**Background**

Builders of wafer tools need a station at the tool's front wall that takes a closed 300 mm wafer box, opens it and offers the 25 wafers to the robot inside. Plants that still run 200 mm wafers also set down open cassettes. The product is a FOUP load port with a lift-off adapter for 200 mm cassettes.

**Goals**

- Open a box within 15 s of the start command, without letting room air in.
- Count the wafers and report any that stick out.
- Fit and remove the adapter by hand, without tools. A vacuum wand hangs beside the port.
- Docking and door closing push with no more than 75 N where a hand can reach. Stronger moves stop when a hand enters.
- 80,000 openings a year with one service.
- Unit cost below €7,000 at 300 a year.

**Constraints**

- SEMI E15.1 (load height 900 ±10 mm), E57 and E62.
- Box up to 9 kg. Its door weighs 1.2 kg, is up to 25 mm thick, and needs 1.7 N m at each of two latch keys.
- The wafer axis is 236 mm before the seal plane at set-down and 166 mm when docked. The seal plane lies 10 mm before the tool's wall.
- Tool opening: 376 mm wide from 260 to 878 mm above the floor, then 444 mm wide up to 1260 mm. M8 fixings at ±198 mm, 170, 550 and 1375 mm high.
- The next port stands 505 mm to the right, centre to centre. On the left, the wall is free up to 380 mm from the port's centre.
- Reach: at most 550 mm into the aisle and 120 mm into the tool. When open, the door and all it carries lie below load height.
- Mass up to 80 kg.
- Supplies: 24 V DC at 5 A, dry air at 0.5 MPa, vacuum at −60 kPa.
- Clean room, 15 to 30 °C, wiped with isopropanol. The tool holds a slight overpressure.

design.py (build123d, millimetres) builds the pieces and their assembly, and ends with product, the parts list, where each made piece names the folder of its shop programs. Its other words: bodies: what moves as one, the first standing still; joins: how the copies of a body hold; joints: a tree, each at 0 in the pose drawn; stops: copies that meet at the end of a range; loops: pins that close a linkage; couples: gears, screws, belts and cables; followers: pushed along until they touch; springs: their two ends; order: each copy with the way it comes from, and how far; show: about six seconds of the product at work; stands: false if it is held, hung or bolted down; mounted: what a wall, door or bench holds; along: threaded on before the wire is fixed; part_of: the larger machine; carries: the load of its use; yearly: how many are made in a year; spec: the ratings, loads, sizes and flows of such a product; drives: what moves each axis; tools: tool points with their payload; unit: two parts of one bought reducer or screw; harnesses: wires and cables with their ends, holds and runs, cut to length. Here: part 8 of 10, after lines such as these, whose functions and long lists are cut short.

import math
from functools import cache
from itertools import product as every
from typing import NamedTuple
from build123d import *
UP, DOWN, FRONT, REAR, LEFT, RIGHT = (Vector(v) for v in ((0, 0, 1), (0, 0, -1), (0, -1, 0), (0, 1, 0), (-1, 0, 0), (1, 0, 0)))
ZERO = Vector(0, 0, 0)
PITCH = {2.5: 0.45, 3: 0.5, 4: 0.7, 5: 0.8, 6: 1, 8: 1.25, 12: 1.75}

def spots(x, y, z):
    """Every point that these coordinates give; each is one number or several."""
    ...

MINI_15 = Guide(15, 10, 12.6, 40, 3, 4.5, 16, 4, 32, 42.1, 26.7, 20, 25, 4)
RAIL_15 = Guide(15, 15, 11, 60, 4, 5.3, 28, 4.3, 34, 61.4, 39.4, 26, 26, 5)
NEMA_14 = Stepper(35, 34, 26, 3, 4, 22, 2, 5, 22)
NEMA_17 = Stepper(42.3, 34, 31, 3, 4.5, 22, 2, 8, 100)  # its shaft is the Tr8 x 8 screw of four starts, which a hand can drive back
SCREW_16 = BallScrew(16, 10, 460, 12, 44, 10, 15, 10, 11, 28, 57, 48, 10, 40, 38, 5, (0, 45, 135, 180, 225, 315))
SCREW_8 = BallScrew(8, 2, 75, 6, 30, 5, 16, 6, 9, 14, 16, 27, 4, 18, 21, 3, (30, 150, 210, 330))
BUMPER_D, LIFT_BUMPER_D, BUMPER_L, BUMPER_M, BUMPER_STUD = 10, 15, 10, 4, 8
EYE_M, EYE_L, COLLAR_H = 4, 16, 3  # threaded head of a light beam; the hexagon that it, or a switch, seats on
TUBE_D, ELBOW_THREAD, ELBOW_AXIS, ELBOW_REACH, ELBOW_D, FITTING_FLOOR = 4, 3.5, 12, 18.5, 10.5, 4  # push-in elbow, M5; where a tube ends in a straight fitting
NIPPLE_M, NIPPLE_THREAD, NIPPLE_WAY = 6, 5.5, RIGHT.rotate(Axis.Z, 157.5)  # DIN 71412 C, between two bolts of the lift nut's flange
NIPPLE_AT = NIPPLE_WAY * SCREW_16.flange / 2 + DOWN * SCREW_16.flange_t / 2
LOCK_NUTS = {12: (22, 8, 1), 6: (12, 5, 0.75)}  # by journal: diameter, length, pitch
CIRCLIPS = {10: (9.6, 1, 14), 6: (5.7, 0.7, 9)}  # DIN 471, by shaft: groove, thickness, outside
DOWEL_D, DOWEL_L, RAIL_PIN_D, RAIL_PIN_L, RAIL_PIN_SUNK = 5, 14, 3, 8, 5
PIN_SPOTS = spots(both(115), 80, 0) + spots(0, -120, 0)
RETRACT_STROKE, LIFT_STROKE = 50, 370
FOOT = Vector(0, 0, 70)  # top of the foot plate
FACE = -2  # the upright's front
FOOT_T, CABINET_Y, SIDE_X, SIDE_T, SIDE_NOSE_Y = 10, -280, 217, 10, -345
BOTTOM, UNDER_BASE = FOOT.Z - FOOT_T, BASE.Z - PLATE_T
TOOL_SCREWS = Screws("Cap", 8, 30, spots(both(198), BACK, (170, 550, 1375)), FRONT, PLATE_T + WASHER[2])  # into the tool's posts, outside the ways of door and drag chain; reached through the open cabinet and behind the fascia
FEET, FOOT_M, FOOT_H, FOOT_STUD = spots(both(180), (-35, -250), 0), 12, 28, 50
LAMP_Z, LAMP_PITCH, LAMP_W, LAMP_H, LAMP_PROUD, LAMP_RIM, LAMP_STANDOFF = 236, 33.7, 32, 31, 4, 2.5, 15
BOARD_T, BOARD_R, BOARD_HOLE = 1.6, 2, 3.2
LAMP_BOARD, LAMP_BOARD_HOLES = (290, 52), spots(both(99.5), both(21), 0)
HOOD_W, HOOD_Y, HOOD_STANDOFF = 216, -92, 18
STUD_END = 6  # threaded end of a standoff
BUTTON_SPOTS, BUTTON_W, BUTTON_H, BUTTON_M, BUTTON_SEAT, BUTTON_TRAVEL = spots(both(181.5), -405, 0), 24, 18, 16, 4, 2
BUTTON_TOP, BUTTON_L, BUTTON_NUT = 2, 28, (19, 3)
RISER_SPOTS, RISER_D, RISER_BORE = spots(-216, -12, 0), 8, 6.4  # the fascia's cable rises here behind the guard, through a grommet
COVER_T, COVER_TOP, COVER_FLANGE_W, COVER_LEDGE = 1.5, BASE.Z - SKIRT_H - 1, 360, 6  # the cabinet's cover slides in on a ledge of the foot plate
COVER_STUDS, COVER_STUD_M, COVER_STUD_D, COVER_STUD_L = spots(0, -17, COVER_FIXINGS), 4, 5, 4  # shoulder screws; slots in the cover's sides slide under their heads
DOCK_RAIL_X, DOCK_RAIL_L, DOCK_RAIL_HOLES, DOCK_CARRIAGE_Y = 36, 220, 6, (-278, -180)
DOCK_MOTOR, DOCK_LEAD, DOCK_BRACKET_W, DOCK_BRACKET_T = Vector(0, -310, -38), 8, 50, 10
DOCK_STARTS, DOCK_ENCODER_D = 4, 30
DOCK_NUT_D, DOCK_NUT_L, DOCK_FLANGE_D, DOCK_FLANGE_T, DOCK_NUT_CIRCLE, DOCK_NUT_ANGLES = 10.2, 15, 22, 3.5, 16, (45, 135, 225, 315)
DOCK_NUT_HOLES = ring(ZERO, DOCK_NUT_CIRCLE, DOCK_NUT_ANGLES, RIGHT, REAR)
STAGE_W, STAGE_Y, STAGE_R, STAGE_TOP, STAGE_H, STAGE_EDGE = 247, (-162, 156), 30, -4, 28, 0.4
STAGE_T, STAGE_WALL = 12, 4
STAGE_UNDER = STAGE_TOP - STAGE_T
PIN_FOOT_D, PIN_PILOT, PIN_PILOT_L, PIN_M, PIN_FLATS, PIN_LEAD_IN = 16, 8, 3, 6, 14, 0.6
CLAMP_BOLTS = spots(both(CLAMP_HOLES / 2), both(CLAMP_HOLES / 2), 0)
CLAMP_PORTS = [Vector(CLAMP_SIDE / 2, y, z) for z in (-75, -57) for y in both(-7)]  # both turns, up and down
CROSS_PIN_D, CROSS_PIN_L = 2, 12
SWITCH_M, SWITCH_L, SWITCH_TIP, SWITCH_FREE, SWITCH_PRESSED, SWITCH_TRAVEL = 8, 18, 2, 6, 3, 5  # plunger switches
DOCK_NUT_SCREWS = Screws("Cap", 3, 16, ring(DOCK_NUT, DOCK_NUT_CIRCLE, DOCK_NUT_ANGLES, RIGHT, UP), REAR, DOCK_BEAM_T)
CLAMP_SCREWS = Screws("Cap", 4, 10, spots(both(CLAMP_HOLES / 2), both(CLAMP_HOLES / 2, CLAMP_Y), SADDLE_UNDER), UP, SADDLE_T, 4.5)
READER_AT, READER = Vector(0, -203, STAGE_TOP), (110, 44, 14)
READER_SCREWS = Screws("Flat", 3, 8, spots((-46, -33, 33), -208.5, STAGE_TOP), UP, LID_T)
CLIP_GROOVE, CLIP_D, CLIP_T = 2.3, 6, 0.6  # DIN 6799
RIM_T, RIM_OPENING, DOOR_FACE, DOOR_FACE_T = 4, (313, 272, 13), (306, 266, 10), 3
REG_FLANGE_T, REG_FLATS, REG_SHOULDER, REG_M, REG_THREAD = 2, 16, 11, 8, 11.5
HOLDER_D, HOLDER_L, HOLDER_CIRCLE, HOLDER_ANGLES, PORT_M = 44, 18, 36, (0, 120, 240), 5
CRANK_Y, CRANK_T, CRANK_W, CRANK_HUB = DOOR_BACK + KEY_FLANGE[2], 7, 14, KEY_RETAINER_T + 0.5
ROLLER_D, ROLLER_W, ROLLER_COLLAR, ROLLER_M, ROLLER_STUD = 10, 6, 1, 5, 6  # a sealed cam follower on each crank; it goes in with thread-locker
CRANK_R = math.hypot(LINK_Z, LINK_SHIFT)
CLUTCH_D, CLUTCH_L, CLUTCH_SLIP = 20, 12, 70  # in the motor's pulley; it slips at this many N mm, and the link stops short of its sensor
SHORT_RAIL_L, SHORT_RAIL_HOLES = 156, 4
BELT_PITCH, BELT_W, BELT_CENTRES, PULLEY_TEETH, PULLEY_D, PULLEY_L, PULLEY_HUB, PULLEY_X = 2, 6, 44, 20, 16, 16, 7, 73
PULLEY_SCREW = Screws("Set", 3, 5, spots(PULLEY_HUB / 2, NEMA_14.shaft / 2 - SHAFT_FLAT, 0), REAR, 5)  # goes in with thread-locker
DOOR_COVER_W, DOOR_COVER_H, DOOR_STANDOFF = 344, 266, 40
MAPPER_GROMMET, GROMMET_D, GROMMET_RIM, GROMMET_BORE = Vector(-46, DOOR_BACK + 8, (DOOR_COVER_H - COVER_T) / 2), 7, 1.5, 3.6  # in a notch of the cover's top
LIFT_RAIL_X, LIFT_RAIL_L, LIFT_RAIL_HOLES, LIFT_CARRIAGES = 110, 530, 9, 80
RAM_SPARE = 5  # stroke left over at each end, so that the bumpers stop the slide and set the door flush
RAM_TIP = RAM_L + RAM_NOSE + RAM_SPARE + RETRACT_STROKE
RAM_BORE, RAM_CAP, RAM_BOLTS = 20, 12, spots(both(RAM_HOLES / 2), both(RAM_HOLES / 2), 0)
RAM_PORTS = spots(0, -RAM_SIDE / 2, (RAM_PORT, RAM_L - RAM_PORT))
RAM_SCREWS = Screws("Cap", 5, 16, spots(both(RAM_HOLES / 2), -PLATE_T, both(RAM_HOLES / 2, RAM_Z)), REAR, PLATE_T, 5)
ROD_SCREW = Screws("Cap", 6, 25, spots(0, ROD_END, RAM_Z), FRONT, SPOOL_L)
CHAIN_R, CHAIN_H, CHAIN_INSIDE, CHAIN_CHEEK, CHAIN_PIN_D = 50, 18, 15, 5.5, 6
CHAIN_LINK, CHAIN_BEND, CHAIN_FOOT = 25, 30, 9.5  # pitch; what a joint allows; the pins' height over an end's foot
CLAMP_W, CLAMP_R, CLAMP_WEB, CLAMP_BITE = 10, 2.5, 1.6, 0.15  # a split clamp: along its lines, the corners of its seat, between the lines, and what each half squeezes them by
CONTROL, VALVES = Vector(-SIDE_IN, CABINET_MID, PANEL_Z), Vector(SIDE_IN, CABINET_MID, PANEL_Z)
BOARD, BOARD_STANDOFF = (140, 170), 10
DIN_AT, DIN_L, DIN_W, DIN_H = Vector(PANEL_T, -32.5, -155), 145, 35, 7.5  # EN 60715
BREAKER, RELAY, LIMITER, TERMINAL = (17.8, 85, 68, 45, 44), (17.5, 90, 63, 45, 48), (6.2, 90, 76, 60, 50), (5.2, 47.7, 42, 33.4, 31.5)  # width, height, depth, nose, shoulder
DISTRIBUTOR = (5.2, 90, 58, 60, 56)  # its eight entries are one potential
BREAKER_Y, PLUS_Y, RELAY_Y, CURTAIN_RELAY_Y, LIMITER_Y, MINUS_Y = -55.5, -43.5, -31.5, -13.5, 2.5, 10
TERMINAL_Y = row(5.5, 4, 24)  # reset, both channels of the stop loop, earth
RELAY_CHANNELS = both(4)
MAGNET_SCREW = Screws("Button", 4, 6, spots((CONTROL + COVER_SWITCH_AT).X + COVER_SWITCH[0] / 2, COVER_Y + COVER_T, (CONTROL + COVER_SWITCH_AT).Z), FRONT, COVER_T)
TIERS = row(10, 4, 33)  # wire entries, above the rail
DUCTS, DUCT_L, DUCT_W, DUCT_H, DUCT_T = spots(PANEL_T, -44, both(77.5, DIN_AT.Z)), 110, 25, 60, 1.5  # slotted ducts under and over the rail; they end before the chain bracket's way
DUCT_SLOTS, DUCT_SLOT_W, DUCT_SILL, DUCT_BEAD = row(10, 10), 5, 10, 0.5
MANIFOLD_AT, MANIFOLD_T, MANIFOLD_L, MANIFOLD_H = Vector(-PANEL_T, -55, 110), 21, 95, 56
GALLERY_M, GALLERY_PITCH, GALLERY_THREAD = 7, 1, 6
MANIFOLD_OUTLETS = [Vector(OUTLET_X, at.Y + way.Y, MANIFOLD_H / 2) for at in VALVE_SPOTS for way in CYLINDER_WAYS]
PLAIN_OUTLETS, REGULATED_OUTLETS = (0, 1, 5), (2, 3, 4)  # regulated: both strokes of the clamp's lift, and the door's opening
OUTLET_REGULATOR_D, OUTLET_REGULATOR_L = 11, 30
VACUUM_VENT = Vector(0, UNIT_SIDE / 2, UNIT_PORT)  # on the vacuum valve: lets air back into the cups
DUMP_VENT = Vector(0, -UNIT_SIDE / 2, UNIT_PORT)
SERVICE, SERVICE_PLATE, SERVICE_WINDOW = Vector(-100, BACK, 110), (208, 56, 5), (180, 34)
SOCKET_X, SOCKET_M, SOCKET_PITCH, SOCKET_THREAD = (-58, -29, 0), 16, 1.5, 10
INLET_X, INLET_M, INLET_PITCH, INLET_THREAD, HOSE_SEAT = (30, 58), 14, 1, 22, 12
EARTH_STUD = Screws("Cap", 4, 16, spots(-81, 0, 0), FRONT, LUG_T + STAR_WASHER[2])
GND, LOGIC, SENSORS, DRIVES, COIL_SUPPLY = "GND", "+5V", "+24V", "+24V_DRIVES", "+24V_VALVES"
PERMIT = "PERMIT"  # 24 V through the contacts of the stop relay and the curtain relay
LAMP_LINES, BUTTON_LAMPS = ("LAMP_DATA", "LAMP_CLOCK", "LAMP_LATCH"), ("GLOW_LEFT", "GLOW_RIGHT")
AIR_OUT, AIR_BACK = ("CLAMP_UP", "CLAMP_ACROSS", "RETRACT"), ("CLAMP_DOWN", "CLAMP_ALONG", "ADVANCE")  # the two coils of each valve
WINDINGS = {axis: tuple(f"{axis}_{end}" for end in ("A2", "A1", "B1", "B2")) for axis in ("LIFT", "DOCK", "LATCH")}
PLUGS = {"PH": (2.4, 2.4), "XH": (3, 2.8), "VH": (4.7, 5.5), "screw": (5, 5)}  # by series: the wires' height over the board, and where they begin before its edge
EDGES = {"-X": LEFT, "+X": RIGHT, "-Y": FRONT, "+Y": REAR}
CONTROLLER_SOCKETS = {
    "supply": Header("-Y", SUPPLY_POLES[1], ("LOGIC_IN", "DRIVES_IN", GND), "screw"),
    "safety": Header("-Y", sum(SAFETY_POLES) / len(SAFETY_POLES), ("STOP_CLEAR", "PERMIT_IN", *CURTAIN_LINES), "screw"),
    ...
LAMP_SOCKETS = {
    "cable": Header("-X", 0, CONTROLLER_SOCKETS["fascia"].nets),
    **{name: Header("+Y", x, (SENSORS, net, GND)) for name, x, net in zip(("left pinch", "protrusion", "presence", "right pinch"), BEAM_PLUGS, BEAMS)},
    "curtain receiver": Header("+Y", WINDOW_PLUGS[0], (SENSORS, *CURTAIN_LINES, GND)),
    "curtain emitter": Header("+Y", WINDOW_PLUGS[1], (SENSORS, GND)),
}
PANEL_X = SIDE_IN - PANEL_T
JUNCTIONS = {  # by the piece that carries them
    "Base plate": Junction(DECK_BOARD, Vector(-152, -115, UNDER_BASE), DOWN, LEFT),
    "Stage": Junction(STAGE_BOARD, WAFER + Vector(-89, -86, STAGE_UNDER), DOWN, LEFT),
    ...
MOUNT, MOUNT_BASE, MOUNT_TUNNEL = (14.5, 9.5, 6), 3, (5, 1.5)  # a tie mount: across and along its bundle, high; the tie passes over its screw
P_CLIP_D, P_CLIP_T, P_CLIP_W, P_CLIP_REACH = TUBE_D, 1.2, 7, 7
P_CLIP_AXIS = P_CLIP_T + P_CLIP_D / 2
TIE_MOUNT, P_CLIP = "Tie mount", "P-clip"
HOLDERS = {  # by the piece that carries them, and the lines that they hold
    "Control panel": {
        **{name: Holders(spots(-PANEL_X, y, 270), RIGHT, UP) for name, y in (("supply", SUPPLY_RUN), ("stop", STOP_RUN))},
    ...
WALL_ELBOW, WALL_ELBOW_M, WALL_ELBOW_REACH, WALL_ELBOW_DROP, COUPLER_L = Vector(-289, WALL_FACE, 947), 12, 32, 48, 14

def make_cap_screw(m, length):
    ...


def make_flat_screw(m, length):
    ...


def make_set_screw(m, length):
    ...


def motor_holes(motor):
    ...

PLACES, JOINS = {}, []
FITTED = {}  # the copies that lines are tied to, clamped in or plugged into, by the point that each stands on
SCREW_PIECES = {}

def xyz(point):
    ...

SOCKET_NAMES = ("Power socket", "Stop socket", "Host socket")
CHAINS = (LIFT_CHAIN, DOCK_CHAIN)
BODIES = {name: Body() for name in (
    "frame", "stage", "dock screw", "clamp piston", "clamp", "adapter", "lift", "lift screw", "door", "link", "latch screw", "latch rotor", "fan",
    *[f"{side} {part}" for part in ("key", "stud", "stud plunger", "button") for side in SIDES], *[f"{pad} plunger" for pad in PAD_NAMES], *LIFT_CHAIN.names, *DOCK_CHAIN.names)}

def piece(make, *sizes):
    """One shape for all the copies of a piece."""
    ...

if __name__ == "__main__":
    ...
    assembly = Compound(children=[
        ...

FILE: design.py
        *[place * piece(make_cap_screw, 3, 25) for place in PLACES["Cap screw M3x25"]],  # Cap screw M3x25
        *[place * piece(make_cap_screw, 3, 40) for place in PLACES["Cap screw M3x40"]],  # Cap screw M3x40
        *[place * piece(make_cap_screw, 3, 50) for place in PLACES["Cap screw M3x50"]],  # Cap screw M3x50
        *[place * piece(make_cap_screw, 4, 8) for place in PLACES["Cap screw M4x8"]],  # Cap screw M4x8
        *[place * piece(make_cap_screw, 4, 10) for place in PLACES["Cap screw M4x10"]],  # Cap screw M4x10
        *[place * piece(make_cap_screw, 4, 12) for place in PLACES["Cap screw M4x12"]],  # Cap screw M4x12
        *[place * piece(make_cap_screw, 4, 16) for place in PLACES["Cap screw M4x16"]],  # Cap screw M4x16
        *[place * piece(make_cap_screw, 4, 25) for place in PLACES["Cap screw M4x25"]],  # Cap screw M4x25
        *[place * piece(make_cap_screw, 4, 35) for place in PLACES["Cap screw M4x35"]],  # Cap screw M4x35
        *[place * piece(make_cap_screw, 5, 12) for place in PLACES["Cap screw M5x12"]],  # Cap screw M5x12
        *[place * piece(make_cap_screw, 5, 16) for place in PLACES["Cap screw M5x16"]],  # Cap screw M5x16
        *[place * piece(make_cap_screw, 5, 20) for place in PLACES["Cap screw M5x20"]],  # Cap screw M5x20
        *[place * piece(make_cap_screw, 6, 16) for place in PLACES["Cap screw M6x16"]],  # Cap screw M6x16
        *[place * piece(make_cap_screw, 6, 20) for place in PLACES["Cap screw M6x20"]],  # Cap screw M6x20
        *[place * piece(make_cap_screw, 6, 25) for place in PLACES["Cap screw M6x25"]],  # Cap screw M6x25
        *[place * piece(make_cap_screw, 6, 45) for place in PLACES["Cap screw M6x45"]],  # Cap screw M6x45
        *[place * piece(make_cap_screw, 8, 25) for place in PLACES["Cap screw M8x25"]],  # Cap screw M8x25
        *[place * piece(make_cap_screw, 8, 30) for place in PLACES["Cap screw M8x30"]],  # Cap screw M8x30
        *[place * piece(make_flat_screw, 2.5, 8) for place in PLACES["Flat screw M2.5x8"]],  # Flat screw M2.5x8

        *[place * piece(make_flat_screw, 3, 8) for place in PLACES["Flat screw M3x8"]],  # Flat screw M3x8
        *[place * piece(make_flat_screw, 3, 10) for place in PLACES["Flat screw M3x10"]],  # Flat screw M3x10
        *[place * piece(make_flat_screw, 4, 10) for place in PLACES["Flat screw M4x10"]],  # Flat screw M4x10
        *[place * piece(make_flat_screw, 5, 20) for place in PLACES["Flat screw M5x20"]],  # Flat screw M5x20
        *[place * piece(make_set_screw, 3, 5) for place in PLACES["Set screw M3x5"]],  # Set screw M3x5
        *[place * piece(make_set_screw, 4, 10) for place in PLACES["Set screw M4x10"]],  # Set screw M4x10
    ])


def thread(male, d, start, way, length, pitch=None):
    return {"male": male, "d": d, "pitch": pitch or PITCH[d], "from": xyz(start), "to": xyz(start + way * length)}


def tapped(points, way, m, depth):
    """Threads that go into a face which looks along way."""
    return [thread(False, m, p, -way, depth) for p in points]


def bought(name, material, finish, grams, threads=(), **more):
    return {"bought": name, "material": material, "finish": finish, "grams": grams, **({"threads": list(threads)} if threads else {}), **more}


def carriage_threads(guide):
    return tapped(guide.holes([UP * guide.height], RIGHT, REAR), UP, guide.m, guide.deep)


def screw_set(name, screw, supports, grams):
    """A ball screw with its nut, both supports, lock nut and circlip."""
    unit = f"ball screw and nut {screw.d} x {screw.lead}, thread {screw.thread} long"
    fixed, free = f"fixed screw support {supports[0]}", f"free screw support {supports[1]}"
    outside, length, pitch = LOCK_NUTS[screw.journal]
    return {
        f"{name} screw": bought(unit, BEARING_STEEL, GROUND, grams[0], [thread(True, screw.journal, DOWN * screw.journal_l, UP, length + 3, pitch)]),
        f"{name} nut": bought(unit, BEARING_STEEL, GROUND, grams[1]),
        f"{name} fixed block": bought(fixed, "steel C45", BLACKENED, grams[2]),
        f"{name} fixed bearing": bought(fixed, BEARING_STEEL, GROUND, grams[3]),
        f"{name} free block": bought(free, "steel C45", BLACKENED, grams[4]),
        f"{name} free bearing": bought(free, BEARING_STEEL, GROUND, grams[5]),
        f"{name} lock nut": bought(f"precision lock nut M{screw.journal} x {pitch}, {outside} x {length}", "steel C45", BLACKENED, grams[6], [thread(False, screw.journal, ZERO, UP, length, pitch)]),
        f"{name} circlip": bought(f"shaft circlip DIN 471 {screw.tail} x {CIRCLIPS[screw.tail][1]}", "spring steel", BLACKENED, grams[7], flexible=True),
    }


def joint(name, kind, base, moves, at, axis, travel=None, **more):
    return {"name": name, "type": kind, "on": base, "moves": moves, "at": xyz(at), "axis": xyz(axis), **({"range": list(travel)} if travel else {}), **more}


def drive(name, fixed, moving, rated, peak, speed, brake=False):
    return {"joint": name, "by": [f"{fixed}-1", f"{moving}-1"], "rated": rated, "peak": peak, "speed": speed, "brake": brake}


ANODISED, MIRROR, STAINLESS, PAINT = "anodised aluminium", "chrome", "stainless steel", "#dcdcd6 paint"
WHITE, BLACK, GROUND, BLACKENED, BEARING_STEEL = "white plastic", "black plastic", "ground steel", "blackened steel", "bearing steel"
MADE = {  # by material and finish
    ("aluminium 6061-T6", ANODISED): (
        "Upright", "Base plate", "Door body", "Side frame", "Foot plate", "Window frame", "Stage", "Adapter plate", "Lift plate", "Screw base",
        "Fascia post", "Beam block", "Pinch block", "Emitter block", "Receiver block", "Dock bracket", "Dock beam", "Saddle", "Door rim", "Door face", "Cup holder", "Key block",
        "Nut yoke", "Latch bracket", "Door arm", "Rail bar", "Lift bracket", "Nut block", "Lift shelf", "Slide plate", "Arm beam", "Rod bracket", "Service plate",
        "Shelf gusset", "Valve manifold", "Stop block", "Lift stop", "Cable conduit"),
    ("aluminium 6061-T6", "black anodised"): ("Reader housing",),
    ("aluminium 5052-H32", PAINT): ("Deck top", "Deck skirt", "Deck floor", "Cabinet cover"),
    ("aluminium 5052-H32", ANODISED): ("Door cover", "Mapper bracket", "Arm strip", "Chain bracket", "Stage bracket", "Control panel", "Valve panel"),
    ("stainless steel 304", MIRROR): ("Fascia", "Window guard", "Wall panel", "Handle bar", "Handle post"),
    ("stainless steel 304", STAINLESS): ("Deck plate", "Slot hood", "Chain shelf", "Key link", "Key crank", "Clamp pawl", "Clamp cheek", "Bearing retainer"),
    ("stainless steel 303", STAINLESS): ("Registration pin", "Cassette stud", "Stud bush", "Sensor pad", "Front pad", "Outer spacer", "Inner spacer", "Rod spool"),
    ("stainless steel 420", STAINLESS): ("Kinematic pin", "Latch key"),
    ("stainless spring steel 301", STAINLESS): ("Stud spring",),
    ("acetal (POM)", WHITE): (
        "Frame pad", "Wand holder", "Cross guide", "Round post", "Clamp ledge",
        *[f"{side} {guide}" for side in ("Left", "Right") for guide in ("long guide", "side block", "end block")]),
    ("acetal (POM)", BLACK): ("Reader lid", "Line clamp", "Stage line clamp", "Twin clamp", "Arm clamp"),
    ("silicone", "translucent white"): ("Suction cup",),
    ("foam", "dark grey foam"): ("Door gasket",),
    ("FR4", "green plastic"): ("Lamp board", "Controller board", "Deck board", "Stage board", "Reed board", "Door board", "Valve board"),
}
PIECES = {name: {"folder": name.lower().replace(" ", "_"), "material": material, "finish": finish} for (material, finish), names in MADE.items() for name in names}
PIECES["Kinematic pin"]["threads"] = [thread(True, PIN_M, UP * (STAGE_TOP - PIN_PILOT_L), DOWN, STAGE_T - PIN_PILOT_L - 0.5)]
PIECES["Foot plate"]["threads"] = tapped(FEET, UP, FOOT_M, FOOT_T)
PIECES["Stage"]["threads"] = tapped([p + UP * STAGE_UNDER for p in PIN_SPOTS], DOWN, PIN_M, STAGE_T - PIN_PILOT_L - 0.5)
PIECES["Key crank"]["threads"] = tapped(spots(CRANK_R, 0, CRANK_HUB), DOWN, ROLLER_M, CRANK_T)
PIECES["Registration pin"]["threads"] = [thread(True, REG_M, DOWN * RIM_T, DOWN, REG_THREAD - 1)]
PIECES["Cup holder"]["threads"] = tapped([ZERO], UP, REG_M, REG_THREAD)

LIFT_MOTOR = "stepper motor NEMA 23 x 56, 1.26 N m, 2.8 A, 2.5 mH, with encoder 200 lines and spring-applied brake 1 N m, 24 V 9 W"
DOCK_UNIT = f"lead screw stepper motor 17 x 34, Tr8 x {DOCK_LEAD} of {DOCK_STARTS} starts, 100 long, 0.26 N m at 1.3 A, with encoder 200 lines"
LATCH_UNIT = "stepper motor NEMA 14 x 34, 0.18 N m, 0.8 A"
RAM = f"compact air cylinder {RAM_BORE} x {RETRACT_STROKE + 2 * RAM_SPARE}, inside thread M6, with two reed switches"
CLAMP = "swivel-linear air cylinder, bore 20, stroke 12, 90 degrees, with four narrow-band magnetic switches"
LAMP = "square indicator lamp 32 x 31, LED 24 V 0.4 W"
BUTTON = "lit push button 24 x 18, 16 mm barrel, momentary, 24 V 0.4 W"
SWITCH = "plunger switch M8 x 18, 5 mm travel, 0.5 N, 24 V"
FAN = "axial fan with brushless hub motor, 60 x 25, 24 V 2 W"
WALL_FITTING = "bulkhead elbow with quick coupler, M12 x 1, for 6 mm hose"
GALLERY_STUD = [thread(True, GALLERY_M, ZERO, DOWN, GALLERY_THREAD, GALLERY_PITCH)]
PULLEY_THREAD = tapped(spots(PULLEY_D / 2, 0, PULLEY_HUB / 2), RIGHT, PULLEY_SCREW.m, (PULLEY_D - NEMA_14.shaft) / 2)
PIECES |= SCREW_PIECES | {
    "Base dowel": {"bought": f"ISO2338 {DOWEL_D}x{DOWEL_L}"},
    "Rail pin": {"bought": f"ISO2338 {RAIL_PIN_D}x{RAIL_PIN_L}"},
    "Earth nut": {"bought": f"ISO4032 M{EARTH_STUD.m}"},
    "Washer": {"bought": f"ISO7089 M{TOOL_SCREWS.m}", "finish": STAINLESS},
    "Cam follower": bought(f"miniature cam follower {ROLLER_D} x {ROLLER_W}, stud M{ROLLER_M}, sealed, stainless, 1.4 kN", STAINLESS, GROUND, 5, [thread(True, ROLLER_M, ZERO, DOWN, ROLLER_STUD)]),
    "Earth lug": bought("angled crimp ring terminal M4, 1.5 mm2", "copper", "tin", 0.9),
    "Star washer": bought("serrated lock washer DIN 6798 A 4.3", STAINLESS, STAINLESS, 0.15),
    "Tie mount": bought("screw-on nylon cable tie mount 14.5 x 9.5 x 6 for ties to 4.8, with a captive stainless screw M3 x 6", "PA6", WHITE, 1, [thread(True, 3, ZERO, DOWN, 3)]),
    "Wire duct": bought(f"slotted wiring duct {DUCT_W} x {DUCT_H}, cut to {DUCT_L}", "PVC", "grey plastic", 24),
    "Duct cover": bought(f"snap-on cover for wiring duct {DUCT_W}, cut to {DUCT_L}", "PVC", "grey plastic", 8),
    "Board spacer": bought("nylon spacer 3.2 x 6 x 4", "PA6", WHITE, 0.1),
    "Wall spacer": bought("spacer ring 4.3 x 8 x 2", STAINLESS, STAINLESS, 0.6),
    "Edge grommet": bought(f"slit edge grommet for a notch {GROMMET_D} wide in {COVER_T} sheet, bore {GROMMET_BORE}", "rubber EPDM", "black rubber", 0.4),
    "P-clip": bought("nylon P-clip 4 mm, 7 wide, M3", "PA6", BLACK, 0.3),
    "Cross pin": bought(f"heavy coiled spring pin ISO 8748 {CROSS_PIN_D} x {CROSS_PIN_L}, martensitic, 3.5 kN in double shear", "stainless spring steel", STAINLESS, 0.2),
    "Stud clip": {"bought": f"DIN6799 {CLIP_GROOVE}"},
    "Foot nut": {"bought": f"ISO4032 M{FOOT_M}"},
    "Union nut": {"bought": f"ISO4035 M{WALL_ELBOW_M}x1"},
    "Key bearing inner": {"bought": "BEARING 686"},
    "Key bearing outer": {"bought": "BEARING 686"},
    "Levelling foot": bought("levelling foot with a rigid stud M12, 50 long, on a 50 base", "steel", "zinc steel", 84, [thread(True, FOOT_M, UP * FOOT_H, UP, FOOT_STUD)]),
    **{name: bought(f"male-female hexagon standoff M{m} x {length} + {STUD_END}", "brass", "nickel", grams, [thread(True, m, ZERO, DOWN, STUD_END), *tapped([UP * length], UP, m, 2 * m)])
       for name, m, length, grams in (("Board standoff", 3, BOARD_STANDOFF, 2.2), ("Hood standoff", 3, HOOD_STANDOFF, 4), ("Door standoff", 4, DOOR_STANDOFF, 14))},
    "Lamp standoff": bought(f"hexagon standoff M3 x {LAMP_STANDOFF}", "brass", "nickel", 2.5, tapped([ZERO], DOWN, 3, LAMP_STANDOFF)),
    **{name: bought(f"polyurethane stop bumper {d} x {BUMPER_L}, 90 Shore A, stud M{BUMPER_M} x {BUMPER_STUD}", "polyurethane", BLACK, grams, [thread(True, BUMPER_M, ZERO, DOWN, BUMPER_STUD)])
       for name, d, grams in (("Bumper", BUMPER_D, 2), ("Lift bumper", LIFT_BUMPER_D, 3.5))},
    "Dock rail": bought(f"profile rail miniature 15, {DOCK_RAIL_L} long", BEARING_STEEL, GROUND, 223),
    "Short rail": bought(f"profile rail miniature 15, {SHORT_RAIL_L} long", BEARING_STEEL, GROUND, 159),
    "Carriage": bought("ball carriage for profile rail miniature 15, standard, 4.61 kN", BEARING_STEEL, GROUND, 59, carriage_threads(MINI_15)),
    "Lift rail": bought(f"profile rail 15, {LIFT_RAIL_L} long", BEARING_STEEL, GROUND, 740),
    "Lift carriage": bought("ball carriage for profile rail 15, standard, 11.4 kN", BEARING_STEEL, GROUND, 180, carriage_threads(RAIL_15)),
    **screw_set("Lift", SCREW_16, ("BK12", "BF12"), (720, 241, 361, 39, 258, 20, 16, 0.5)),
    **screw_set("Latch", SCREW_8, ("EK6", "EF6"), (38, 19, 100, 14, 60, 6, 3, 0.15)),
    "Grease nipple": bought("grease nipple M6, DIN 71412 C, 90 degrees", "zinc steel", "zinc steel", 8.3, [thread(True, NIPPLE_M, ZERO, DOWN, NIPPLE_THREAD)]),
    "Lift motor case": bought(LIFT_MOTOR, "steel", "black paint", 920),
    "Lift motor shaft": bought(LIFT_MOTOR, "steel", GROUND, 110),
    "Coupling": bought("bellows coupling 4.5 N m, 32 x 40, bores 8 and 10, clamp hubs", "aluminium", "aluminium", 58),
    "Dock motor case": bought(DOCK_UNIT, "steel", "black paint", 194, tapped(motor_holes(NEMA_17), UP, NEMA_17.hole, NEMA_17.deep)),
    "Dock screw": bought(DOCK_UNIT, "stainless steel 304", STAINLESS, 75),
    "Dock nut": bought(DOCK_UNIT, "brass", "brass", 14, tapped(DOCK_NUT_HOLES, UP, DOCK_NUT_SCREWS.m, DOCK_FLANGE_T)),
    "Latch motor case": bought(LATCH_UNIT, "steel", "black paint", 130, tapped(motor_holes(NEMA_14), UP, NEMA_14.hole, NEMA_14.deep)),
    "Latch motor shaft": bought(LATCH_UNIT, "steel", GROUND, 40),
    "Pulley": bought("timing pulley GT2, 20 teeth, 6 mm belt, bore 5", "aluminium 6061", "aluminium", 6, PULLEY_THREAD),
    "Clutch pulley": bought(f"timing pulley GT2, 20 teeth, 6 mm belt, bore 5, with sealed torque limiter {CLUTCH_SLIP / 1000} N m", "aluminium 6061", "aluminium", 18, PULLEY_THREAD),
    "Belt": bought("timing belt round-tooth 2 mm, 6 wide, endless, 128 long, 64 teeth", "rubber", "black rubber", 1, flexible=True),
    "Retract cylinder": bought(RAM, "aluminium", ANODISED, 192, tapped(RAM_BOLTS, DOWN, RAM_SCREWS.m, RAM_CAP) + tapped(RAM_PORTS, FRONT, PORT_M, PORT_M)),
    "Retract rod": bought(RAM, STAINLESS, GROUND, 48, tapped([UP * RAM_TIP], UP, ROD_SCREW.m, 2 * ROD_SCREW.m)),
    "Retract switch": bought(RAM, "PBT", BLACK, 1),
    "Clamp cylinder": bought(CLAMP, "aluminium", ANODISED, 270, tapped(CLAMP_BOLTS, UP, CLAMP_SCREWS.m, 2 * CLAMP_SCREWS.m) + tapped(CLAMP_PORTS, RIGHT, PORT_M, PORT_M)),
    "Clamp piston": bought(CLAMP, "aluminium", "aluminium", 15),
    "Clamp rod": bought(CLAMP, STAINLESS, GROUND, 60),
    "Clamp switch": bought(CLAMP, "PBT", BLACK, 1),
    "Straight fitting": bought("straight push-in fitting with hexagon, M5, for 4 mm tube, 10 bar", "brass", "nickel", 7, [thread(True, PORT_M, ZERO, DOWN, ELBOW_THREAD)]),
    "Speed controller": bought("dual speed controller, meter-in and meter-out, M5, for 4 mm tube, 10 bar", "brass", "nickel", 24, [thread(True, PORT_M, ZERO, DOWN, ELBOW_THREAD)]),
    "Outlet regulator": bought("straight push-in pressure regulator with reverse flow and lockable knob, M5, for 4 mm tube, 0.5 to 4 bar, inlet 7 bar", "brass", "nickel", 23, [thread(True, PORT_M, ZERO, DOWN, ELBOW_THREAD)]),
    "Supply fitting": bought("straight push-in fitting with hexagon, M7, for 6 mm tube, 10 bar", "brass", "nickel", 11, GALLERY_STUD),
    "Elbow": bought("push-in elbow M5, 4 mm tube, swivelling, 10 bar", "PBT", "light grey plastic", 4, [thread(True, PORT_M, ZERO, DOWN, ELBOW_THREAD)]),
    "Tee": bought("push-in union tee on a foot, 4 mm tube, 10 bar", "PBT", "light grey plastic", 7),
    "Cable bush": bought(f"push-in cable grommet for an {RISER_D} hole, bore {RISER_BORE}", "TPE", BLACK, 0.2),
    **{f"{name} end": bought(f"end bracket for drag chain {CHAIN_INSIDE} x {chain.width}", "PA6", BLACK, 6) for name, chain in zip(("Chain", "Wide chain"), CHAINS)},
    **{f"{name} link": bought(f"snap-open link of drag chain {CHAIN_INSIDE} x {chain.width} inside, pitch {CHAIN_LINK}, R {CHAIN_R}", "PA6", BLACK, 6) for name, chain in zip(("Chain", "Wide chain"), CHAINS)},
    "Proximity sensor": bought("inductive proximity sensor 28 x 12 x 12, 4 mm on all metals, 24 V 0.2 W", "PBT", BLACK, 12),
    "Beam head": bought("photoelectric through-beam head M4 x 16, 24 V 0.2 W", STAINLESS, BLACKENED, 1.3, [thread(True, EYE_M, UP * EYE_L / 2, DOWN, EYE_L - COLLAR_H)]),
    **{f"Curtain {half}": bought(f"{half} of a slim safety light curtain, type 4, resolution 14, 320 x 20 x 13, two outputs, 10 ms, 24 V 1.5 W", "aluminium", "yellow paint", 110) for half in ("receiver", "emitter")},
    "Switch case": bought(SWITCH, STAINLESS, STAINLESS, 6, [thread(True, SWITCH_M, ZERO, DOWN, SWITCH_L - COLLAR_H)]),
    "Switch spacer": bought("spacer ring 8.2 x 10.5 x 3", STAINLESS, STAINLESS, 0.8),
    "Switch plunger": bought(SWITCH, STAINLESS, STAINLESS, 1),
    "Button case": bought(BUTTON, "PBT", BLACK, 9, [thread(True, BUTTON_M, DOWN * BUTTON_SEAT, DOWN, BUTTON_L - BUTTON_SEAT, 1)]),
    "Button lens": bought(BUTTON, "PC", "#35e04a plastic", 2),
    "Button nut": bought("panel nut M16 x 1, 19 across flats", "brass", "nickel", 3, [thread(False, BUTTON_M, ZERO, UP, BUTTON_NUT[1], 1)]),
    "Lamp case": bought(LAMP, "PBT", BLACK, 10),
    **{f"{colour} lens": bought(LAMP, "PC", f"{shade} plastic", 2.5) for colour, shade in (("Red", "#9c4450"), ("Yellow", "#d2ac3a"), ("White", "#d8dcff"), ("Blue", "#2f6fb4"))},
    "Tag reader": bought("RFID carrier tag reader 134 kHz, 24 V 2 W", "ABS", BLACK, 90, tapped([p - READER_AT for p in READER_SCREWS.points], UP, READER_SCREWS.m, 2 * READER_SCREWS.m)),
    "Mapping sensor": bought("reflective laser wafer mapping sensor, class 1, 24 V 3 W", "aluminium", "black anodised", 110),
    "Fan frame": bought(FAN, "PBT", BLACK, 44),
    "Fan impeller": bought(FAN, "PBT", BLACK, 20),
    "Fan guard": bought("steel finger guard 60 x 60, holes 50 apart", "steel", "nickel", 9),
    "DIN rail": bought(f"top-hat rail EN 60715 35 x 7.5, {DIN_L} long", "steel", "zinc steel", 46),
    "Breaker": bought("circuit breaker 1-pole C4, 24 V DC", "PA6-GF30 V0", "light grey plastic", 67),
    "Stop relay": bought("safety relay 17.5 wide, two channels, monitored reset, two paths of force-guided contacts 6 A, status output, 24 V 2 W", "PA6-GF30 V0", "yellow plastic", 140),
    "Curtain relay": bought("safety relay 17.5 wide for a light curtain, two channels, automatic reset, force-guided contacts 6 A, 24 V 2 W", "PA6-GF30 V0", "yellow plastic", 140),
    "Distribution terminal": bought("snap-on potential distribution terminal 5.2 wide, eight entries of 1.5 mm2, 17 A", "PA6 V0", "grey plastic", 24),
    "Inrush limiter": bought("electronic circuit breaker 6.2 wide, 24 V 2.5 A, limits inrush to 3 A", "PA6-GF30 V0", "grey plastic", 35),
    "Terminal": bought("snap-on feed-through terminal 5.2 wide, 2.5 mm2, 24 A", "PA6 V0", "grey plastic", 8),
    "Earth terminal": bought("snap-on earth terminal 5.2 wide, 2.5 mm2, bonded to the rail", "PA6 V0", "#8fb832 plastic", 11),
    "End stop": bought("snap-on end stop for top-hat rail 35, 6 wide", "PA6 V0", "grey plastic", 6),
    "Cover switch": bought("coded magnetic guard switch 36 x 30 x 18, two contacts, closes at 8 mm, 24 V 0.4 A", "PA6-GF30", "red plastic", 30),
    "Cover magnet": bought("coded magnet 13 x 8, inside thread M4", "ferrite", "red plastic", 5, tapped([ZERO], DOWN, MAGNET_SCREW.m, MAGNET_SCREW.length)),
    "Cover stud": bought(f"low-head shoulder screw {COVER_STUD_D} x {COVER_STUD_L}, M{COVER_STUD_M}", STAINLESS, STAINLESS, 2.5, [thread(True, COVER_STUD_M, ZERO, DOWN, STUD_END)]),
    "Solenoid valve": bought("5/3 solenoid valve for a sub-base, spring-centred, both outlets vented in the middle, 20 wide, with its gasket, 24 V 1 W, 7 bar", "aluminium", "light grey paint", 85),
    "Throttle plate": bought("sandwich plate with two exhaust throttles and its gasket, 20 wide, 7 bar", "aluminium", "black anodised", 30),
    "Check plate": bought("sandwich plate with two pilot-operated check valves and its gasket, 20 wide, 7 bar", "aluminium", "black anodised", 45),
    "Regulator plate": bought("sandwich plate with a lockable pressure regulator in one outlet, 0.5 to 2 bar, and its gasket, 20 wide, inlet 7 bar", "aluminium", "black anodised", 55),
    "Air switch": bought("screw-in air pressure switch M7, closes above 4 bar, 24 V 0.1 A, 10 bar", "brass", "nickel", 20, GALLERY_STUD),
    "Dump valve": bought("3/2 soft-start and dump solenoid valve on its bracket, normally venting, 24 V 1.5 W, 6 mm push-in ports, 7 bar", "aluminium", "light grey paint", 110,
                         [thread(False, GALLERY_M, DUMP_VENT, REAR, GALLERY_THREAD + 2, GALLERY_PITCH)]),
    "Silencer": bought("sintered air silencer M7", "bronze", "bronze", 4, GALLERY_STUD),
    "Screw plug": bought("blanking plug M7 with sealing ring, 10 bar", "brass", "nickel", 3, GALLERY_STUD),
    "Filter regulator": bought("filter regulator with gauge and bracket, 6 mm push-in ports, 7 bar", "aluminium", "light grey paint", 230),
    "Vacuum valve": bought("3/2 solenoid valve for vacuum on its bracket, 24 V 1.5 W, 6 mm push-in ports", "aluminium", "light grey paint", 90, [thread(False, GALLERY_M, VACUUM_VENT, FRONT, GALLERY_THREAD + 2, GALLERY_PITCH)]),
    "Vacuum switch": bought("vacuum pressure switch on its bracket, 24 V 1 W, push-in ports 6 and 4 mm", "PBT", "light grey plastic", 45),
    **{name: bought(f"circular panel connector M12, {kind}, thread M16 x 1.5", "brass", "nickel", 20, [thread(True, SOCKET_M, ZERO, DOWN, SOCKET_THREAD, SOCKET_PITCH)]) for name, kind in zip(SOCKET_NAMES, (
        "T-coded, 4 pins, male, 63 V 12 A, with wires", "A-coded, 8 pins, female, 30 V 2 A, with a cable on pins 1 to 5", "A-coded, 5 pins, male, 60 V 4 A, with screened cable"))},
    "Inlet": bought("bulkhead push-in union M14 x 1, 6 mm tube, 10 bar", "brass", "nickel", 24, [thread(True, INLET_M, ZERO, DOWN, INLET_THREAD, INLET_PITCH)]),
    "Wand": bought("vacuum wand with paddle for 200 mm wafers", "PEEK", BLACK, 36),
    "Wall union": bought(WALL_FITTING, STAINLESS, STAINLESS, 20, [thread(True, WALL_ELBOW_M, ZERO, DOWN, WALL_ELBOW_M, 1)]),
    "Wall elbow": bought(WALL_FITTING, "acetal (POM)", WHITE, 7),
    "Hose barb": bought(WALL_FITTING, "brass", "brass", 5),
}
PIECES["Lift nut"]["threads"] = tapped([NIPPLE_AT], NIPPLE_WAY, NIPPLE_M, NIPPLE_THREAD + 2)

# Wiring: how a harness is listed
JACKET_LAP = 16  # how far a jacket runs on past its last tie
EASY_BEND, HAND_BEND = 45, 2.5  # a line takes its corners at this radius where it has the room; a dressed one is cut for this many diameters
FERRULE_L, SPADE_L = 5, 12  # from a terminal to the free wire
SIGNAL_AMPS = 0.01
LOADED = {GND, LOGIC, SENSORS, COIL_SUPPLY, PERMIT, "BRAKE", "FAN", "VACUUM", "AIR_ON", *AIR_OUT, *AIR_BACK, *BUTTON_LAMPS, *[net for nets in WINDINGS.values() for net in nets]}
CORE_COLOURS = ("white", "brown", "green", "yellow", "grey", "pink", "blue", "red", "black", "violet", "grey-pink", "red-blue", "white-green")  # DIN 47100
SUPPLY_COLOURS, LEAD_COLOURS = {SENSORS: "brown", LOGIC: "brown", COIL_SUPPLY: "brown", PERMIT: "brown", GND: "blue"}, ("black", "white", "grey", "red")


class Spot(NamedTuple):
    """Where a line ends or is held. way points out of an end, or along a hold; the free length starts stand from at.
    nets are an end's, from pin 1; rise points from a tie mount to the middle of its bundle."""

    name: str
    role: str
    at: Vector
    way: Vector
    words: dict
    stand: float = 0
    nets: tuple = ()
    rise: Vector = ZERO

    def heading(self, point):
        """The way that a line leaves by, to get to point."""
        return -self.way if "along" in self.words and self.way.dot(point - self.at) < 0 else self.way


def end(name, copy, by, at, out, nets=(), stand=0, **words):
    return Spot(name, "ends", at, out, {"on": copy, "by": by, "at": xyz(at), "out": xyz(out), **words}, stand, nets)


def lead(copy, at, out, nets=(), part="lead"):
    """Where a bought unit's own cable or wires leave it."""
    return end(f"{copy} {part}", copy, "lead", at, out, nets)


def fitting(copy, seat, out, reach, part="port"):
    return end(f"{copy} {part}", copy, "fitting", seat + out * reach, out)


def valve_outlet(n):
    """Where a tube leaves the valve manifold, by a fitting or a regulator."""
    at = VALVES + MANIFOLD_AT + MANIFOLD_OUTLETS[n]
    if n in REGULATED_OUTLETS:
        return fitting(f"Outlet regulator-{REGULATED_OUTLETS.index(n) + 1}", at, UP, OUTLET_REGULATOR_L)
    return fitting(f"Straight fitting-{PLAIN_OUTLETS.index(n) + 1}", at, UP, ELBOW_REACH)


def board_plug(copy, place, sockets, name, **words):
    """The plug in a socket of a board. Each carries a printed sleeve, and is cut to reach its own socket."""
    socket, reference, plane = sockets[name], f"J{list(sockets).index(name) + 1}", Plane(place)
    size, out, (height, stand) = BOARD_SIZES[copy.rsplit("-", 1)[0]], EDGES[socket.edge], PLUGS[socket.series]
    mouth = Vector(out.X * size[0] / 2 or socket.along, out.Y * size[1] / 2 or socket.along, BOARD_T + height)
    words = {"board": copy, "ref": reference, "keyed": f"sleeve marked {reference} {name.lower()}", **words}
    return Spot(f"{copy.split()[0]} {reference}", "ends", plane.from_local_coords(mouth), plane.x_dir * out.X + plane.y_dir * out.Y, words, stand, socket.nets)


def controller(name, **words):
    return board_plug("Controller board-1", PLACES["Controller board"][0], CONTROLLER_SOCKETS, name, **words)


def lamp_board(name, **words):
    return board_plug("Lamp board-1", PLACES["Lamp board"][0], LAMP_SOCKETS, name, **words)


def junction(host, name, **words):
    fixed = JUNCTIONS[host]
    return board_plug(FITTED[tuple(xyz(fixed.at))], fixed.place, fixed.board.sockets, name, **words)


def ties(host, name, aside=ZERO):
    """The holds at a row of tie mounts or clips; a line lies aside where another harness shares its mount."""
    held, holds = HOLDERS[host][name], []
    for point in held.points:
        copy = FITTED[tuple(xyz(point))]
        if held.name == TIE_MOUNT:
            holds.append(Spot(copy, "holds", point + aside + held.way * MOUNT[2], held.run, {"tie": copy, "along": xyz(held.run)}, rise=held.way))
        else:
            holds.append(Spot(copy, "holds", point + held.way * P_CLIP_AXIS, held.run, {"by": copy, "along": xyz(held.run)}, P_CLIP_W / 2))
    return holds


def groove(clamp, n):
    copy, along = FITTED[tuple(xyz(clamp.at))], clamp.way.cross(clamp.side)
    return Spot(f"{copy} groove {n + 1}", "holds", clamp.at + clamp.way * clamp.halves.height + clamp.side * clamp.halves.lanes[n], along, {"by": copy, "along": xyz(along), "after": copy}, CLAMP_W / 2)


def through_chain(chain, clamps, n):
    """Line n of a drag chain, from its fixed clamp to its moving one, cut to lie on the links' pins."""
    fixed, moving = (hold._replace(words=hold.words | {"along": xyz(-chain.back)}) for hold in (groove(clamp, n) for clamp in clamps))
    beyond = sum((hold.at - pin).dot(chain.back) for hold, pin in ((fixed, chain.pins()[0]), (moving, chain.pins()[-1])))
    return fixed, {"chain": True, "length": round(chain.count * CHAIN_LINK + beyond)}, moving


def strip(name, at, along, **words):
    """Where a cable's jacket ends, and its cores go on."""
    return Spot(name, "ends", at, along, {"by": "strip", "at": xyz(at), "along": xyz(along), **words})


def strip_past(tie, cable, way, **words):
    """A jacket that ends just past its last tie."""
    return strip("jacket", tie.at + tie.rise * (cable[1] / 2 + 0.1) + way * JACKET_LAP, way, **words)


def led(first, corners, last, bend=0):
    """The free length of a line from one spot to the next, and points of its way: it leaves both straight, and rounds each corner.
    A line that is dressed by hand keeps close to its corners, on the radius bend."""
    ways = first.heading([*corners, last.at][0]), last.heading([first.at, *corners][-1])
    start, stop = first.at + ways[0] * first.stand, last.at + ways[1] * last.stand
    legs = [*corners, stop][0] - start, [start, *corners][-1] - stop
    eased = [[point + way * leg.length / 3] * (leg.get_angle(way) > 8) for point, way, leg in zip((start, stop), ways, legs)]
    path = [start, *eased[0], *corners, *eased[1], stop]
    legs = [b - a for a, b in zip(path, path[1:])]
    slopes = [0, *[math.tan(math.radians(a.get_angle(b)) / 2) for a, b in zip(legs, legs[1:])], 0]
    radii = [min(bend or EASY_BEND, leg.length / max(a + b, 0.01)) for leg, a, b in zip(legs, slopes, slopes[1:])]
    length, points = sum(leg.length for leg in legs) + sum(spot.stand for spot in (first, last) if spot.role == "holds"), []
    for corner, slope, before, after, *room in zip(path[1:], slopes[1:], legs, legs[1:], radii, radii[1:]):
        if slope > 0.05 or bend and slope > 0.01:
            length -= 2 * min(room) * (slope - math.atan(slope))
            points.append(corner if bend else corner + (after.normalized() - before.normalized()).normalized() * min(room) * (math.hypot(1, slope) - 1))
    if not corners:
        points = [(path[len(eased[0])] + path[-1 - len(eased[1])]) / 2] * (length > 2 * EASY_BEND)
    return math.ceil(2 * length) / 2, [[round(c, 1) for c in point] for point in points]

class Harness:
    """Lines that are bundled where they share a way. A way lists ends, holds and corners; a dict in it says more of the run that it stands in."""

    def __init__(self, name, after):
        self.name, self.after, self.spots, self.fill, self.runs, self.wires, self.cables = name, after, {}, {}, {}, [], []
        HARNESSES.append(self)

    def lay(self, d, way):
        last, corners, words = None, [], {}
        for item in way:
            if isinstance(item, dict):
                words |= item
            elif not isinstance(item, Spot):
                corners.append(Vector(item))
            else:
                self.spots[item.name], self.fill[item.name] = item, [*self.fill.get(item.name, ()), d]
                if last and (item.name, last.name) not in self.runs:
                    self.runs.setdefault((last.name, item.name), (corners, words, d))
                last, corners, words = item, [], {}

    @staticmethod
    def cores(first, last, amps):
        """Net, both pins, colour and current of each core: by net where both ends know it, else pin for pin."""
        if last.nets and last.nets != first.nets and set(last.nets) <= set(first.nets):
            pins = [(net, first.nets.index(net) + 1, n) for n, net in enumerate(last.nets, 1)]
        else:
            pins = [(a if a == b else f"{a}>{b}", n, n) for n, (a, b) in enumerate(zip(first.nets or last.nets, last.nets or first.nets), 1)]
        spare = iter(LEAD_COLOURS)
        colours = CORE_COLOURS if len(pins) > len(LEAD_COLOURS) else [SUPPLY_COLOURS.get(net) or next(spare) for net, *_ in pins]
        return [[net, str(a), str(b), colour, amps if net in LOADED else SIGNAL_AMPS] for (net, a, b), colour in zip(pins, colours)]

    def cable(self, kind, amps, *way):
        self.lay(kind[1], way)
        self.cables.append({"kind": kind[0], "d": kind[1], "from": way[0].name, "to": way[-1].name, "cores": self.cores(way[0], way[-1], amps)})

    def hose(self, kind, colour, *way):
        self.lay(kind[1], way)
        self.cables.append({"kind": f"{colour} {kind[0]}", "d": kind[1], "from": way[0].name, "to": way[-1].name})

    def wire(self, net, kind, colour, amps, *way, pins=None):
        self.lay(kind[1], way)
        pins = pins or [spot.nets.index(net) + 1 if spot.nets else 1 for spot in (way[0], way[-1])]
        self.wires.append([net, f"{way[0].name}.{pins[0]}", f"{way[-1].name}.{pins[1]}", f"{kind[0]} {colour}", amps])

    def loom(self, kind, amps, *way):
        """Single wires for all the pins of a plug."""
        for net, *pins, colour, current in self.cores(way[0], way[-1], amps):
            self.wire(net, kind, colour, current, *way, pins=pins)

    def listed(self):
        listed = {"name": self.name, "after": self.after, "ends": {}, "holds": {}, "runs": [], "wires": self.wires, "cables": self.cables}
        placed = {}
        for name, spot in self.spots.items():
            across = math.hypot(*self.fill[name]) * (1.2 if len(self.fill[name]) > 1 else 1)
            placed[name] = spot._replace(at=spot.at + spot.rise * math.ceil(5 * across + 1) / 10)
            listed[spot.role][name] = spot.words | ({"at": xyz(placed[name].at)} if spot.role == "holds" else {})
        for (first, last), (corners, words, d) in self.runs.items():
            length, points = led(placed[first], corners, placed[last], HAND_BEND * d * bool(words.keys() & {"dressed", "in"}))
            listed["runs"].append({"via": [first, words.get("length", length), *points, last], **{word: value for word, value in words.items() if word != "length"}})
        return listed


HARNESSES = []
BOARD_SIZES = {"Controller board": BOARD, "Lamp board": LAMP_BOARD, **{fixed.board.name: fixed.board.size for fixed in JUNCTIONS.values()}}
FEED_WIRE, PANEL_WIRE, LOOP_WIRE, CORE = ("1.5 mm2", 3), ("0.75 mm2", 2.35), ("0.25 mm2", 1.45), ("0.14 mm2", 1)
BRAID, TWISTED, TIED, DRESSED = {"cover": "braid"}, {"cover": "twisted"}, {"cover": "ties"}, {"dressed": True}
AIR, VACUUM = "blue", "white"
RUN_X, RUN_Y, FLOOR_RUN, UNDER_DECK = PANEL_X - 10, FACE - 10, FOOT.Z + 10, UNDER_BASE - 8  # where a tied bundle lies

# Supplies, all from the host tool through the service plate
#   24 V DC, 4 A: power socket, breaker C4, distribution terminal 1, which feeds the controller's logic, both relays' coils and both paths of the stop relay.
#   0 V: the controller, both relays and the inrush limiter each have a wire to distribution terminal 2, and that to the power socket.
#   The stop relay's first path feeds the controller's drives through the inrush limiter; its status output tells the controller of a stop.
#   Its second path, in series with the curtain relay, is the lift's permit: the brake has no other supply, and the lift's driver is held off without it.
#   Each of the stop relay's two channels runs out by the stop socket through the tool's stop button, back to terminal 2 or 3, and through the cover switch. The tool's reset comes by terminal 1.
#   The host socket is the tool's link. The earth stud is wired to the rail's earth terminal.
#   Fuses on the controller guard the thin cores: 2 A for the sensors' supply, 1 A for the valves' and 1 A for the brake's.
#   Dry air, 5 bar: inlet 1, filter regulator, dump valve, the manifold's middle gallery with its pressure switch, three valves, three outlet regulators, both cylinders; it leaves by the throttles and silencers.
#   A stop dumps the air and lets the valves spring to their middle, which vents the door's cylinder, so that the door can be pushed back; the check plates hold the clamp where it is.
#   A reset moves nothing: the stop clears the controller's outputs, and only a start command opens the dump valve and shifts a valve again.
#   Vacuum, -60 kPa: inlet 2, vacuum valve, vacuum switch, drag chain, tee, cups; the valve vents them through its silencer. The wand has its own from the tool, through the wall union.
# Loads, all on the controller
#   Lift motor, run at 1.9 A, and its brake 0.4 A: stepper driver 1 and a switched output on the permit, two leads in one plug. Its encoder, 5 V: a screened lead; a lost step closes the brake.
#   Dock motor, run at 0.45 A so that it stalls at 53 N at most: driver 2, its own lead. Its encoder, 5 V: a screened lead; a lost step backs the stage off.
#   Latch motor 0.8 A: driver 3; latch sensors and mapper: inputs; all by the door cable and the door board.
#   Six plunger switches and the tag reader: inputs and a serial port, by the stage cable and the stage board.
#   Air valves and dump valve, each coil by a switched output, on the drives' supply; vacuum valve, vacuum switch and air switch on the sensors': valve cable and valve board.
#   Fan: its own wires. Lamps, upper beam heads and the light curtain: fascia cable and lamp board; the curtain's two outputs pass over the controller's copper to the curtain relay.
#   Buttons, lower beam heads and dock sensors: deck cable and deck board. Lift sensors: leads of their own. Retract and clamp switches: inputs, each set by a reed board and its cable.
#   A carrier counts as clamped only while the gripping switch, the vane's switch and the air switch are all made.
RAIL_DEVICES = {  # copy, sizes, place, and the marks of its entries below and above, from the rail outward
    "Q1": ("Breaker-1", BREAKER, BREAKER_Y, "1", "2"),
    "XP": ("Distribution terminal-1", DISTRIBUTOR, PLUS_Y, "1 2 3 4", "5 6 7 8"),
    "K1": ("Stop relay-1", RELAY, RELAY_Y, "14 24 S11 S21 A1 A2", "13 23 Y32 S34 S12 S22"),
    "K2": ("Curtain relay-1", RELAY, CURTAIN_RELAY_Y, "13 23 S11 S21 A1 A2", "14 24 S12 S22"),
    "Q2": ("Inrush limiter-1", LIMITER, LIMITER_Y, "IN 0V", "OK OUT"),
    "XM": ("Distribution terminal-2", DISTRIBUTOR, MINUS_Y, "1 2 3 4", "5 6 7 8"),
    **{f"X{n}": (f"Terminal-{n}", TERMINAL, y, "1", "2") for n, y in enumerate(TERMINAL_Y[:-1], 1)},
    "XE": ("Earth terminal-1", TERMINAL, TERMINAL_Y[-1], "1", "2"),
}


def entry(name):
    """The ferrule in an entry of a device on the rail; each takes one wire."""
    device, mark = name.split()
    copy, sizes, y, below, above = RAIL_DEVICES[device]
    way, marks = (UP, above.split()) if mark in above.split() else (DOWN, below.split())
    columns = RELAY_CHANNELS if sizes is RELAY else (0,)
    tier, column = divmod(marks.index(mark), len(columns))
    return end(name, copy, "ferrule", CONTROL + DIN_AT + Vector(DIN_H + TIERS[tier], y + columns[column], 0) + way * sizes[1] / 2, way, stand=FERRULE_L)


def into_duct(spot, lane, rise=0):
    """The corners that take a wire from its entry through the nearest slot of the duct before it, to a lane so far beyond the duct's middle, seen from the rail."""
    duct = min((CONTROL + at for at in DUCTS), key=lambda at: abs(at.Z - spot.at.Z))
    slot = Vector(spot.at.X + rise, min((duct.Y + s for s in DUCT_SLOTS), key=lambda y: abs(y - spot.at.Y)), duct.Z)
    return [spot.at + spot.way * (FERRULE_L + 2), slot - spot.way * (DUCT_W / 2 + 1), slot + UP * math.copysign(lane, duct.Z - (CONTROL + DIN_AT).Z)]


def in_duct(first, last):
    """A wire that lies in a duct for most of its way; a short one is only dressed through it."""
    ducts = [CONTROL + at for at in DUCTS]
    n = first.at.Z > (CONTROL + DIN_AT).Z
    outside = sum(max(0, abs(spot.at.Z - ducts[n].Z) - DUCT_W / 2) for spot in (first, last))
    return {"in": f"Wire duct-{n + 1}"} if abs(first.at.Y - last.at.Y) > outside else DRESSED


def service_socket(n, *nets):
    return lead(f"{SOCKET_NAMES[n]}-1", SERVICE + Vector(SOCKET_X[n], SERVICE_PLATE[2] - SOCKET_THREAD, 0), FRONT, nets)
